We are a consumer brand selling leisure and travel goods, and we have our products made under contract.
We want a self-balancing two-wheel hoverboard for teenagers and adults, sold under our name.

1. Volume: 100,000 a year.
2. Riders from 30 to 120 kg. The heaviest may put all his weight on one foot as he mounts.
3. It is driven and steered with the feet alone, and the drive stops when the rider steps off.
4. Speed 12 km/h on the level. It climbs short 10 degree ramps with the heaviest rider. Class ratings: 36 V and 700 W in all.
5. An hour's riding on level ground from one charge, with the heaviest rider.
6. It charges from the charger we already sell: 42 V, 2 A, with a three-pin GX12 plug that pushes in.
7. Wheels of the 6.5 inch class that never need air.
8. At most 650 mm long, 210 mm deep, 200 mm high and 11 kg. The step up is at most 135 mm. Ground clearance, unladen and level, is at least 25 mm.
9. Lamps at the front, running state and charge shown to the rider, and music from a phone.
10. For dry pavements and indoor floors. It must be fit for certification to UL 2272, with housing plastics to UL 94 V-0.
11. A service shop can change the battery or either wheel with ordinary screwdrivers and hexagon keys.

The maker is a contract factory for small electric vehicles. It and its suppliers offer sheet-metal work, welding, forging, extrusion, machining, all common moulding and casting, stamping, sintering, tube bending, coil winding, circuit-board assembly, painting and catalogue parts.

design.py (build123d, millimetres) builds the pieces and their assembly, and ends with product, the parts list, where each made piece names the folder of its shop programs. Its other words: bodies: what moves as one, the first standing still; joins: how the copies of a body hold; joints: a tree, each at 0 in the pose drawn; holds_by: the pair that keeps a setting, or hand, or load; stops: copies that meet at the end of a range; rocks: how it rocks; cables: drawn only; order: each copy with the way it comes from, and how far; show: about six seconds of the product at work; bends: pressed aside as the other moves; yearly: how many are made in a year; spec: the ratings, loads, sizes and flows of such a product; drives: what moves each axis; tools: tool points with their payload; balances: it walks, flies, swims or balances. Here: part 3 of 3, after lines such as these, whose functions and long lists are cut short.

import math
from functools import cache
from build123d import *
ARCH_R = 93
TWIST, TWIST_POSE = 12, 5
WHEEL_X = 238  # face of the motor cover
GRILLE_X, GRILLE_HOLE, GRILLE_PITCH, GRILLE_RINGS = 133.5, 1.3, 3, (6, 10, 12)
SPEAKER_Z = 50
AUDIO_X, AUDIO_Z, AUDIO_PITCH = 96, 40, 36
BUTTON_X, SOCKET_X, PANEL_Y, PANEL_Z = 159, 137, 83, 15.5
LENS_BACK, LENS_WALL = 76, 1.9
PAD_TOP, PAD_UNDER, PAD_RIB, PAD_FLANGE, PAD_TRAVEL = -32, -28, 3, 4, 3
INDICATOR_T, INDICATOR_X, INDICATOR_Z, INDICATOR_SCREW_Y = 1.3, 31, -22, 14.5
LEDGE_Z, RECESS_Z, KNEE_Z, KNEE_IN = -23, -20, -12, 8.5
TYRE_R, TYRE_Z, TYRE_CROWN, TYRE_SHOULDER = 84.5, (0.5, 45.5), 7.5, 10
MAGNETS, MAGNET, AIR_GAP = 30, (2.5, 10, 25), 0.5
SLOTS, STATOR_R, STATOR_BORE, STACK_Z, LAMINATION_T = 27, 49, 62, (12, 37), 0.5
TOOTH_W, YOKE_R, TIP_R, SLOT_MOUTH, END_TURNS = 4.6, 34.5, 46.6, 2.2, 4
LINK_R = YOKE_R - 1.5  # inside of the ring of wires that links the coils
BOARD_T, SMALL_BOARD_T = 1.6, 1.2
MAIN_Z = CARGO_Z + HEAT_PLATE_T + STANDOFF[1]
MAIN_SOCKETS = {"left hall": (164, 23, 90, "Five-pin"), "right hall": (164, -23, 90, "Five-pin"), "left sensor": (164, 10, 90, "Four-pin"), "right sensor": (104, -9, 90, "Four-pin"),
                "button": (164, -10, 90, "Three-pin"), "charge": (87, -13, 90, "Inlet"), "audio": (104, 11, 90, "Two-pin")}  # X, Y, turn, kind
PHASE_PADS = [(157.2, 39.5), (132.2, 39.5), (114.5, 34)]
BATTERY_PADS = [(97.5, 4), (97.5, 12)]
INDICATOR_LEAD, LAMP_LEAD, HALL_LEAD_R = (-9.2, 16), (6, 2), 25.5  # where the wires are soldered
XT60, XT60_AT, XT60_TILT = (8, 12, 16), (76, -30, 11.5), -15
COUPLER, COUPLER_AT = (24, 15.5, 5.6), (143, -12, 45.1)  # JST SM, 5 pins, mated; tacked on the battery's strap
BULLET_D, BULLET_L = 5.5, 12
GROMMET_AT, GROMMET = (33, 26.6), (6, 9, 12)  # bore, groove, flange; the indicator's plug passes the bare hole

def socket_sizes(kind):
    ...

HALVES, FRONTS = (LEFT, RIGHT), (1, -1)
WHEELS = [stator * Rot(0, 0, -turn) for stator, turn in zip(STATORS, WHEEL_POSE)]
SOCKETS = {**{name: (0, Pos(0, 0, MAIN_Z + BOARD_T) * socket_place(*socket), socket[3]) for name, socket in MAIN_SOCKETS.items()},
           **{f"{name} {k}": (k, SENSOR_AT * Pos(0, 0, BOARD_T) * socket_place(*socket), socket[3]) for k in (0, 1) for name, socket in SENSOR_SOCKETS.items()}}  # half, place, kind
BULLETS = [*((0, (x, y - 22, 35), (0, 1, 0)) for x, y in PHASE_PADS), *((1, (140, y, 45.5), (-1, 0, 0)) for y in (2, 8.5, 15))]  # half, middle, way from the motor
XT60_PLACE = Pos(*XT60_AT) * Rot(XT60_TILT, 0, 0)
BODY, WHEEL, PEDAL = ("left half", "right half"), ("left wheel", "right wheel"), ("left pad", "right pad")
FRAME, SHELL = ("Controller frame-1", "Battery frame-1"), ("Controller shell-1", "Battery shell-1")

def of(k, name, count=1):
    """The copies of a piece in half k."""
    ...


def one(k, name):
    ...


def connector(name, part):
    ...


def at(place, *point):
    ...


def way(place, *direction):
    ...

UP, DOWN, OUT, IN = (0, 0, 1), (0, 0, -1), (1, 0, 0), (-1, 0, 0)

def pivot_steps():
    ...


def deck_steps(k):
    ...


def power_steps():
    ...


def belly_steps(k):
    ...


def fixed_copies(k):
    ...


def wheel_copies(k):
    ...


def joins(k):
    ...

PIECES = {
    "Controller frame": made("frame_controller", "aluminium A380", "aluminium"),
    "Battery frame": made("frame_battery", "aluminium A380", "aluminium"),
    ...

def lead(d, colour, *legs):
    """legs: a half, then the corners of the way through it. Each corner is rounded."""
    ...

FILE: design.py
def wires(k, first, last, *corners, d=1.3, colours=("red", "black"), loop=None):
    """Wires side by side; first, loop and last: the step from one to the next at the start, on the way and at the far end."""
    steps = [Vector(step) for step in (first, first, *[loop or first] * (len(corners) - 4), last, last)][-len(corners):]
    return [lead(d, colour, (k, *(tuple(Vector(corner) + step * ((len(colours) - 1) / 2 - n) for corner, step in zip(corners, steps))))) for n, colour in enumerate(colours)]


def plug_top(name, rise=0):
    x, y, z = SOCKETS[name][1].position
    return x, y, z + socket_sizes(SOCKETS[name][2])[5] + rise


PHASE_D, SIGNAL_D, POWER_D, PHASE_COLOURS = 2.5, 2.5, 3.2, ("yellow", "blue", "green")
AXLE_LANES = [(-1.35, 1.35), (-1.35, -1.35), (1.35, -1.35), (1.35, 1.35)]  # Y, Z in the axle's bore
TUBE_LANE, TUBE_LANE_Z = 2.8, 2
OVER_CANS = 28.5  # clear of the main board's capacitors


def out_of_motor(lane, spread_y, top, hall=False):
    """From the Hall board or the winding, through the axle and up behind the sensor bracket."""
    y, z = AXLE_LANES[lane]
    fan, bend_x, ends = math.copysign(21 if z < 0 else 14, y), 256.9 - z, WHEEL_X + STACK_Z[0] - END_TURNS
    if hall:
        start = [(ends, y, HALL_LEAD_R), (bend_x, y, HALL_LEAD_R)]
    else:
        link = math.sqrt(LINK_R**2 - fan**2)
        start = [(ends + 1.7, fan, link), (ends + 1.7, 0.8 * fan, 0.8 * link), (bend_x, 0.45 * fan, 18), (bend_x, y, 13)]
    return [*start, (bend_x, y, z), (175.2 + z, y, z), (175.2 + z / 2, spread_y, top)]


def through_tube(lane, over):
    """Down past the battery's nose, and out at the tube's other end."""
    y = TUBE_LANE * lane - 2.2
    return [(114, over, 45.5), (73, y + 1, 36), (73, y, TUBE_LANE_Z), (58, y, TUBE_LANE_Z)], [(58, -y, TUBE_LANE_Z), (72, -y, TUBE_LANE_Z)]


def motor_leads():
    for n, (colour, (x, y)) in enumerate(zip(PHASE_COLOURS, PHASE_PADS)):
        (_, left, _), (_, right, _), pad_z = BULLETS[n], BULLETS[3 + n], MAIN_Z + BOARD_T
        lane_y = -4.5 - TUBE_LANE * n
        yield lead(PHASE_D, colour, (0, *out_of_motor(2 - n, lane_y, left[2]), (x, lane_y - 4 * (n == 2), left[2]), (x, left[1] - BULLET_L, left[2])))
        yield lead(PHASE_D, colour, (0, (x, left[1] + BULLET_L, left[2]), (x, y, left[2]), (x, y, pad_z)))
        yield lead(PHASE_D, colour, (1, *out_of_motor(1 + n, right[1] / 2, right[2]), (159, right[1], right[2]), (right[0] + BULLET_L, *right[1:])))
        down, out = through_tube(1 + n, right[1])
        yield lead(PHASE_D, colour, (1, (right[0] - BULLET_L, *right[1:]), *down), (0, *out, (84, out[0][1] - 2 * n, OVER_CANS), (x - 22, -y + 14, OVER_CANS), (x, -y, OVER_CANS), (x, -y, pad_z)))
    yield lead(SIGNAL_D, "black", (0, *out_of_motor(3, 3, 30, hall=True), plug_top("left hall", 17.4), plug_top("left hall")))
    (x, y, z), (down, out) = COUPLER_AT, through_tube(0, COUPLER_AT[1])
    yield lead(SIGNAL_D, "black", (1, *out_of_motor(0, -5.5, z, hall=True), (160, y, z), (x + COUPLER[0] / 2, y, z)))
    yield lead(SIGNAL_D, "black", (1, (x - COUPLER[0] / 2, y, z), *down), (0, *out, (84, 2.2, OVER_CANS), (125, -2, OVER_CANS), (*plug_top("right hall")[:2], OVER_CANS), plug_top("right hall")))


def signal_leads():
    yield lead(SIGNAL_D, "grey", (0, plug_top("main 0"), plug_top("main 0", 10), plug_top("left sensor", 35.5), plug_top("left sensor")))
    down, out = through_tube(4, 20.5)
    yield lead(SIGNAL_D, "grey", (1, plug_top("main 1"), plug_top("main 1", 10), (160, 20.5, 47), *down), (0, *out, (82, -4, 23), plug_top("right sensor", 9.4), plug_top("right sensor")))
    for k, front in enumerate(FRONTS):
        pads = (INDICATOR_X + INDICATOR_LEAD[0], INDICATOR_LEAD[1])
        yield from wires(k, (0, 1.05, 0), (-3.6, 0, 0), plug_top(f"indicator {k}"), plug_top(f"indicator {k}", 8), (112, 27, 44), (76, 27, 35), (53, GROMMET_AT[1], 25.5), (*GROMMET_AT, 17), (*GROMMET_AT, -10),
                         (*pads, -14), (*pads, INDICATOR_Z + SMALL_BOARD_T), d=1, colours=("red", "green", "yellow", "white"))
        yield from wires(k, (0, 2, 0), (0, 0, 3.6 * front), plug_top(f"lamp {k}"), plug_top(f"lamp {k}", 7), (196, 34 * front, 45), (174, 48 * front, 40), (174, 62 * front, 22), (174, (LENS_BACK - SMALL_BOARD_T) * front, 22))
    # These three have slack, so that the shell swings open about its rear edge far enough to reach their plugs.
    yield from wires(0, (5, 0, 0), (1.4, -4, 0), (BUTTON_X, 23 - PANEL_Y, PANEL_Z), (BUTTON_X, -51, PANEL_Z), (167, -49, 38), (196, -45, 41), (196, -29, 42), (170, -28, 40), (170, -19, 21),
                     plug_top("button", 7.4), plug_top("button"), loop=(1.3, -1.3, -1.3))
    yield from wires(0, (4.2, 0, 0), (0, 3.96, 0), (SOCKET_X, 16.5 - PANEL_Y, PANEL_Z + 1.2), (SOCKET_X, -57, PANEL_Z + 1.2), (134, -56, 33), (98, -50, 31), (87, -34, 28), plug_top("charge", 6), plug_top("charge"),
                     loop=(1.5, 1.5, 2))
    yield from wires(0, (1.4, 2, 0), (2, 0, 0), plug_top("audio"), plug_top("audio", 5), (112, 14, 19), (110, 60, 19), (104, 60, 30), (104, 7, 30), (104, 7, AUDIO_Z - 6))
    yield from wires(0, (0, 2.4, 0), (0, 2.4, 0), (GRILLE_X, -12, SPEAKER_Z - 4.2), (GRILLE_X, -12, AUDIO_Z + 0.7), (AUDIO_X + 10, -10, AUDIO_Z + 0.7))


def battery_leads():
    x, z, slope = XT60_AT[0], TUBE_LANE_Z, math.cos(math.radians(XT60_TILT))
    on_axis = lambda along, rise: tuple((XT60_PLACE * Pos(0, along, rise)).position)
    for colour, rise, lane, (pad_x, pad_y) in zip(("red", "black"), (3.6, -3.6), (6.5, 8.5), BATTERY_PADS):
        yield lead(POWER_D, colour, (1, (90, -56.2, 16 + rise), on_axis(-27, rise), on_axis(-XT60[1], rise)))
        yield lead(POWER_D, colour, (1, on_axis(XT60[1], rise), on_axis((-lane - on_axis(0, rise)[1]) / slope, rise), (58, -lane, z + rise)), (0, (56, lane, z + rise), (68, lane, z + rise), (79, pad_y, 19), (pad_x, pad_y, 19), (pad_x, pad_y, MAIN_Z + BOARD_T)))


RIDER_KG, FOOT_X, PITCH = 120, 160, 12
product = {
    "name": "Self-balancing two-wheel board, 6.5 inch",
    "yearly": 100000,
    "pieces": PIECES,
    "bodies": {
        BODY[0]: fixed_copies(0),
        BODY[1]: fixed_copies(1) + ["Battery pack-1", "Battery strap-1", "Battery socket-1", "Battery plug-1", "Hall socket-1", "Hall plug-1", *of(0, "Battery foam", 2)],
        **{WHEEL[k]: wheel_copies(k) for k in (0, 1)},
        **{PEDAL[k]: [one(k, "Foot pad"), one(k, "Pad plate")] for k in (0, 1)},
    },
    "joins": [*joins(0), *joins(1), ["Stop pin-1", FRAME[0], "press"], ["Speaker-1", SHELL[0], "glue"], ["Harness sleeve-1", "Pivot tube-1", "glue"],
              *([strip, FRAME[1], "glue"] for strip in of(0, "Battery foam", 2)), ["Hall socket-1", "Battery strap-1", "glue"],
              *([part, "Main board-1", "solder"] for part in of(0, "Power transistor", 12) + [connector(name, "socket") for name in MAIN_SOCKETS])],
    "joints": [
        {"name": "twist", "type": "hinge", "on": BODY[0], "moves": BODY[1], "at": [0, 0, ARCH_R], "axis": [0, 1, 0], "range": [-TWIST - TWIST_POSE, TWIST - TWIST_POSE], "holds_by": "load"},
        *({"name": WHEEL[k], "type": "hinge", "on": BODY[k], "moves": WHEEL[k], "at": at(WHEELS[k], 0, 0, sum(TYRE_Z) / 2), "axis": [0, 1, 0]} for k in (0, 1)),
        # A pad's rim stays clamped: only its middle sinks, and its thin border and the domes lift it again
        *({"name": PEDAL[k], "type": "slide", "on": BODY[k], "moves": PEDAL[k], "at": at(HALVES[k], FOOT_X, 0, PAD_UNDER), "axis": way(HALVES[k], *UP), "range": [0, PAD_TRAVEL], "holds_by": "load"} for k in (0, 1)),
    ],
    "stops": [{"joint": "twist", "at": end - TWIST_POSE, "between": ["Stop pin-1", FRAME[1]]} for end in (-TWIST, TWIST)]
    + [{"joint": PEDAL[k], "at": end, "between": pair} for k in (0, 1) for end, pair in ((0, [one(k, "Foot pad"), one(k, "Top shell")]), (PAD_TRAVEL, [one(k, "Pad plate"), FRAME[k]]))],
    "bends": [pair for k in (0, 1) for pair in ([one(k, "Foot pad"), FRAME[k]], *([dome, one(k, "Pad plate")] for dome in of(k, "Switch dome", 2)))],
    "rocks": {"axis": [0, 1, 0], "centre": [0, 0, ARCH_R], "range": [-PITCH, PITCH]},
    # Direct drive, 0.54 N m an ampere and 0.46 ohm with its bridge: 8 A rated, 28 A peak. It gives its 350 W on the full 36 V, at 550 rpm; the controller keeps it to 385 rpm, 12 km/h.
    # The peak is for low speed. The controller holds the pack to 30 A, and tilts the rider back to slow him before that: 15 N m a wheel to 3.5 km/h, 9.7 N m at 12 km/h.
    # From 33 V down it lowers the top speed in a straight line, to 8 km/h at 27.5 V. There it tilts the rider back to a stop, before the pack's protection cuts in.
    "drives": [{"joint": WHEEL[k], "by": [one(k, "Winding"), of(k, "Magnet", MAGNETS)[0]], "rated": 4.2, "peak": 15, "speed": 2310, "brake": False} for k in (0, 1)],
    "tools": [{"on": one(k, "Foot pad"), "at": at(HALVES[k], FOOT_X, 0, PAD_TOP - PAD_RIB), "payload_kg": RIDER_KG / 2} for k in (0, 1)],
    "balances": True,
    # 36 V (27.5 to 42), 15 A, 30 A peak: pack and its protection board, XT60, 2.5 mm2 pair through the pivot tube, main board.
    # 12 V, 0.6 A: step-down converter on the main board, behind the button's soft latch; gate drivers, sensor boards, lamps, audio module.
    # 5 V, 0.1 A and 3.3 V, 0.06 A: linear regulators on the main board and on each sensor board; Hall sensors, controllers, tilt sensors, light gates, indicators.
    # Each motor's current: a shunt of its own, read both ways to 41 A; at 35 A a comparator shuts its bridge. Braking charges the pack; from 42 V the controller shorts the phases instead.
    # Each motor: a bridge of six transistors, three 1.5 mm2 leads with bullet connectors; its Hall sensors: a five-core lead to the main board, the right one by a coupler.
    # Each sensor board (tilt, and two light gates that stop the drive when the foot lifts): a four-core lead, 12 V and serial; it feeds its lamp and indicator.
    # Button: a pair to the latch. Charger, 42 V 2 A: socket, pair, fuse and diode on the main board, which senses it and keeps both bridges off. Speaker: a pair from the audio module. No brake, no fan.
    "cables": [*battery_leads(), *motor_leads(), *signal_leads()],
    # The main board comes with its leads soldered on; their plugs go through the pivot tube one by one as it is lowered. Cables have no step of their own
    "order": [*pivot_steps(), *deck_steps(0), *deck_steps(1), *power_steps(), *belly_steps(0), *belly_steps(1)],
    "show": [
        {"light": True, "seconds": 0.3},
        {"move": {"twist": -TWIST_POSE, PEDAL[0]: PAD_TRAVEL, PEDAL[1]: PAD_TRAVEL}, "seconds": 0.6},
        {"move": {"rock": 10, WHEEL[0]: 720, WHEEL[1]: 720}, "seconds": 1.3},
        {"move": {"rock": -10, WHEEL[0]: 180, WHEEL[1]: 180}, "seconds": 1.2},
        {"move": {"rock": 0, "twist": TWIST - TWIST_POSE, WHEEL[0]: -180, WHEEL[1]: 540}, "seconds": 1.1},
        {"move": {"twist": -TWIST - TWIST_POSE, WHEEL[0]: 360, WHEEL[1]: 0}, "seconds": 1.2},
        {"move": {"twist": 0, PEDAL[0]: 0, PEDAL[1]: 0}, "seconds": 0.6},
    ],
    "spec": {"size": [186, 585, 178], "grams": 10000, "volts": 36, "watts": 700,
             "loads": [{"on": FRAME[k], "newtons": round(9.81 * RIDER_KG / 2), "way": way(HALVES[k], *UP), "at": at(HALVES[k], FOOT_X, 0, RECESS_Z)} for k in (0, 1)]},
}
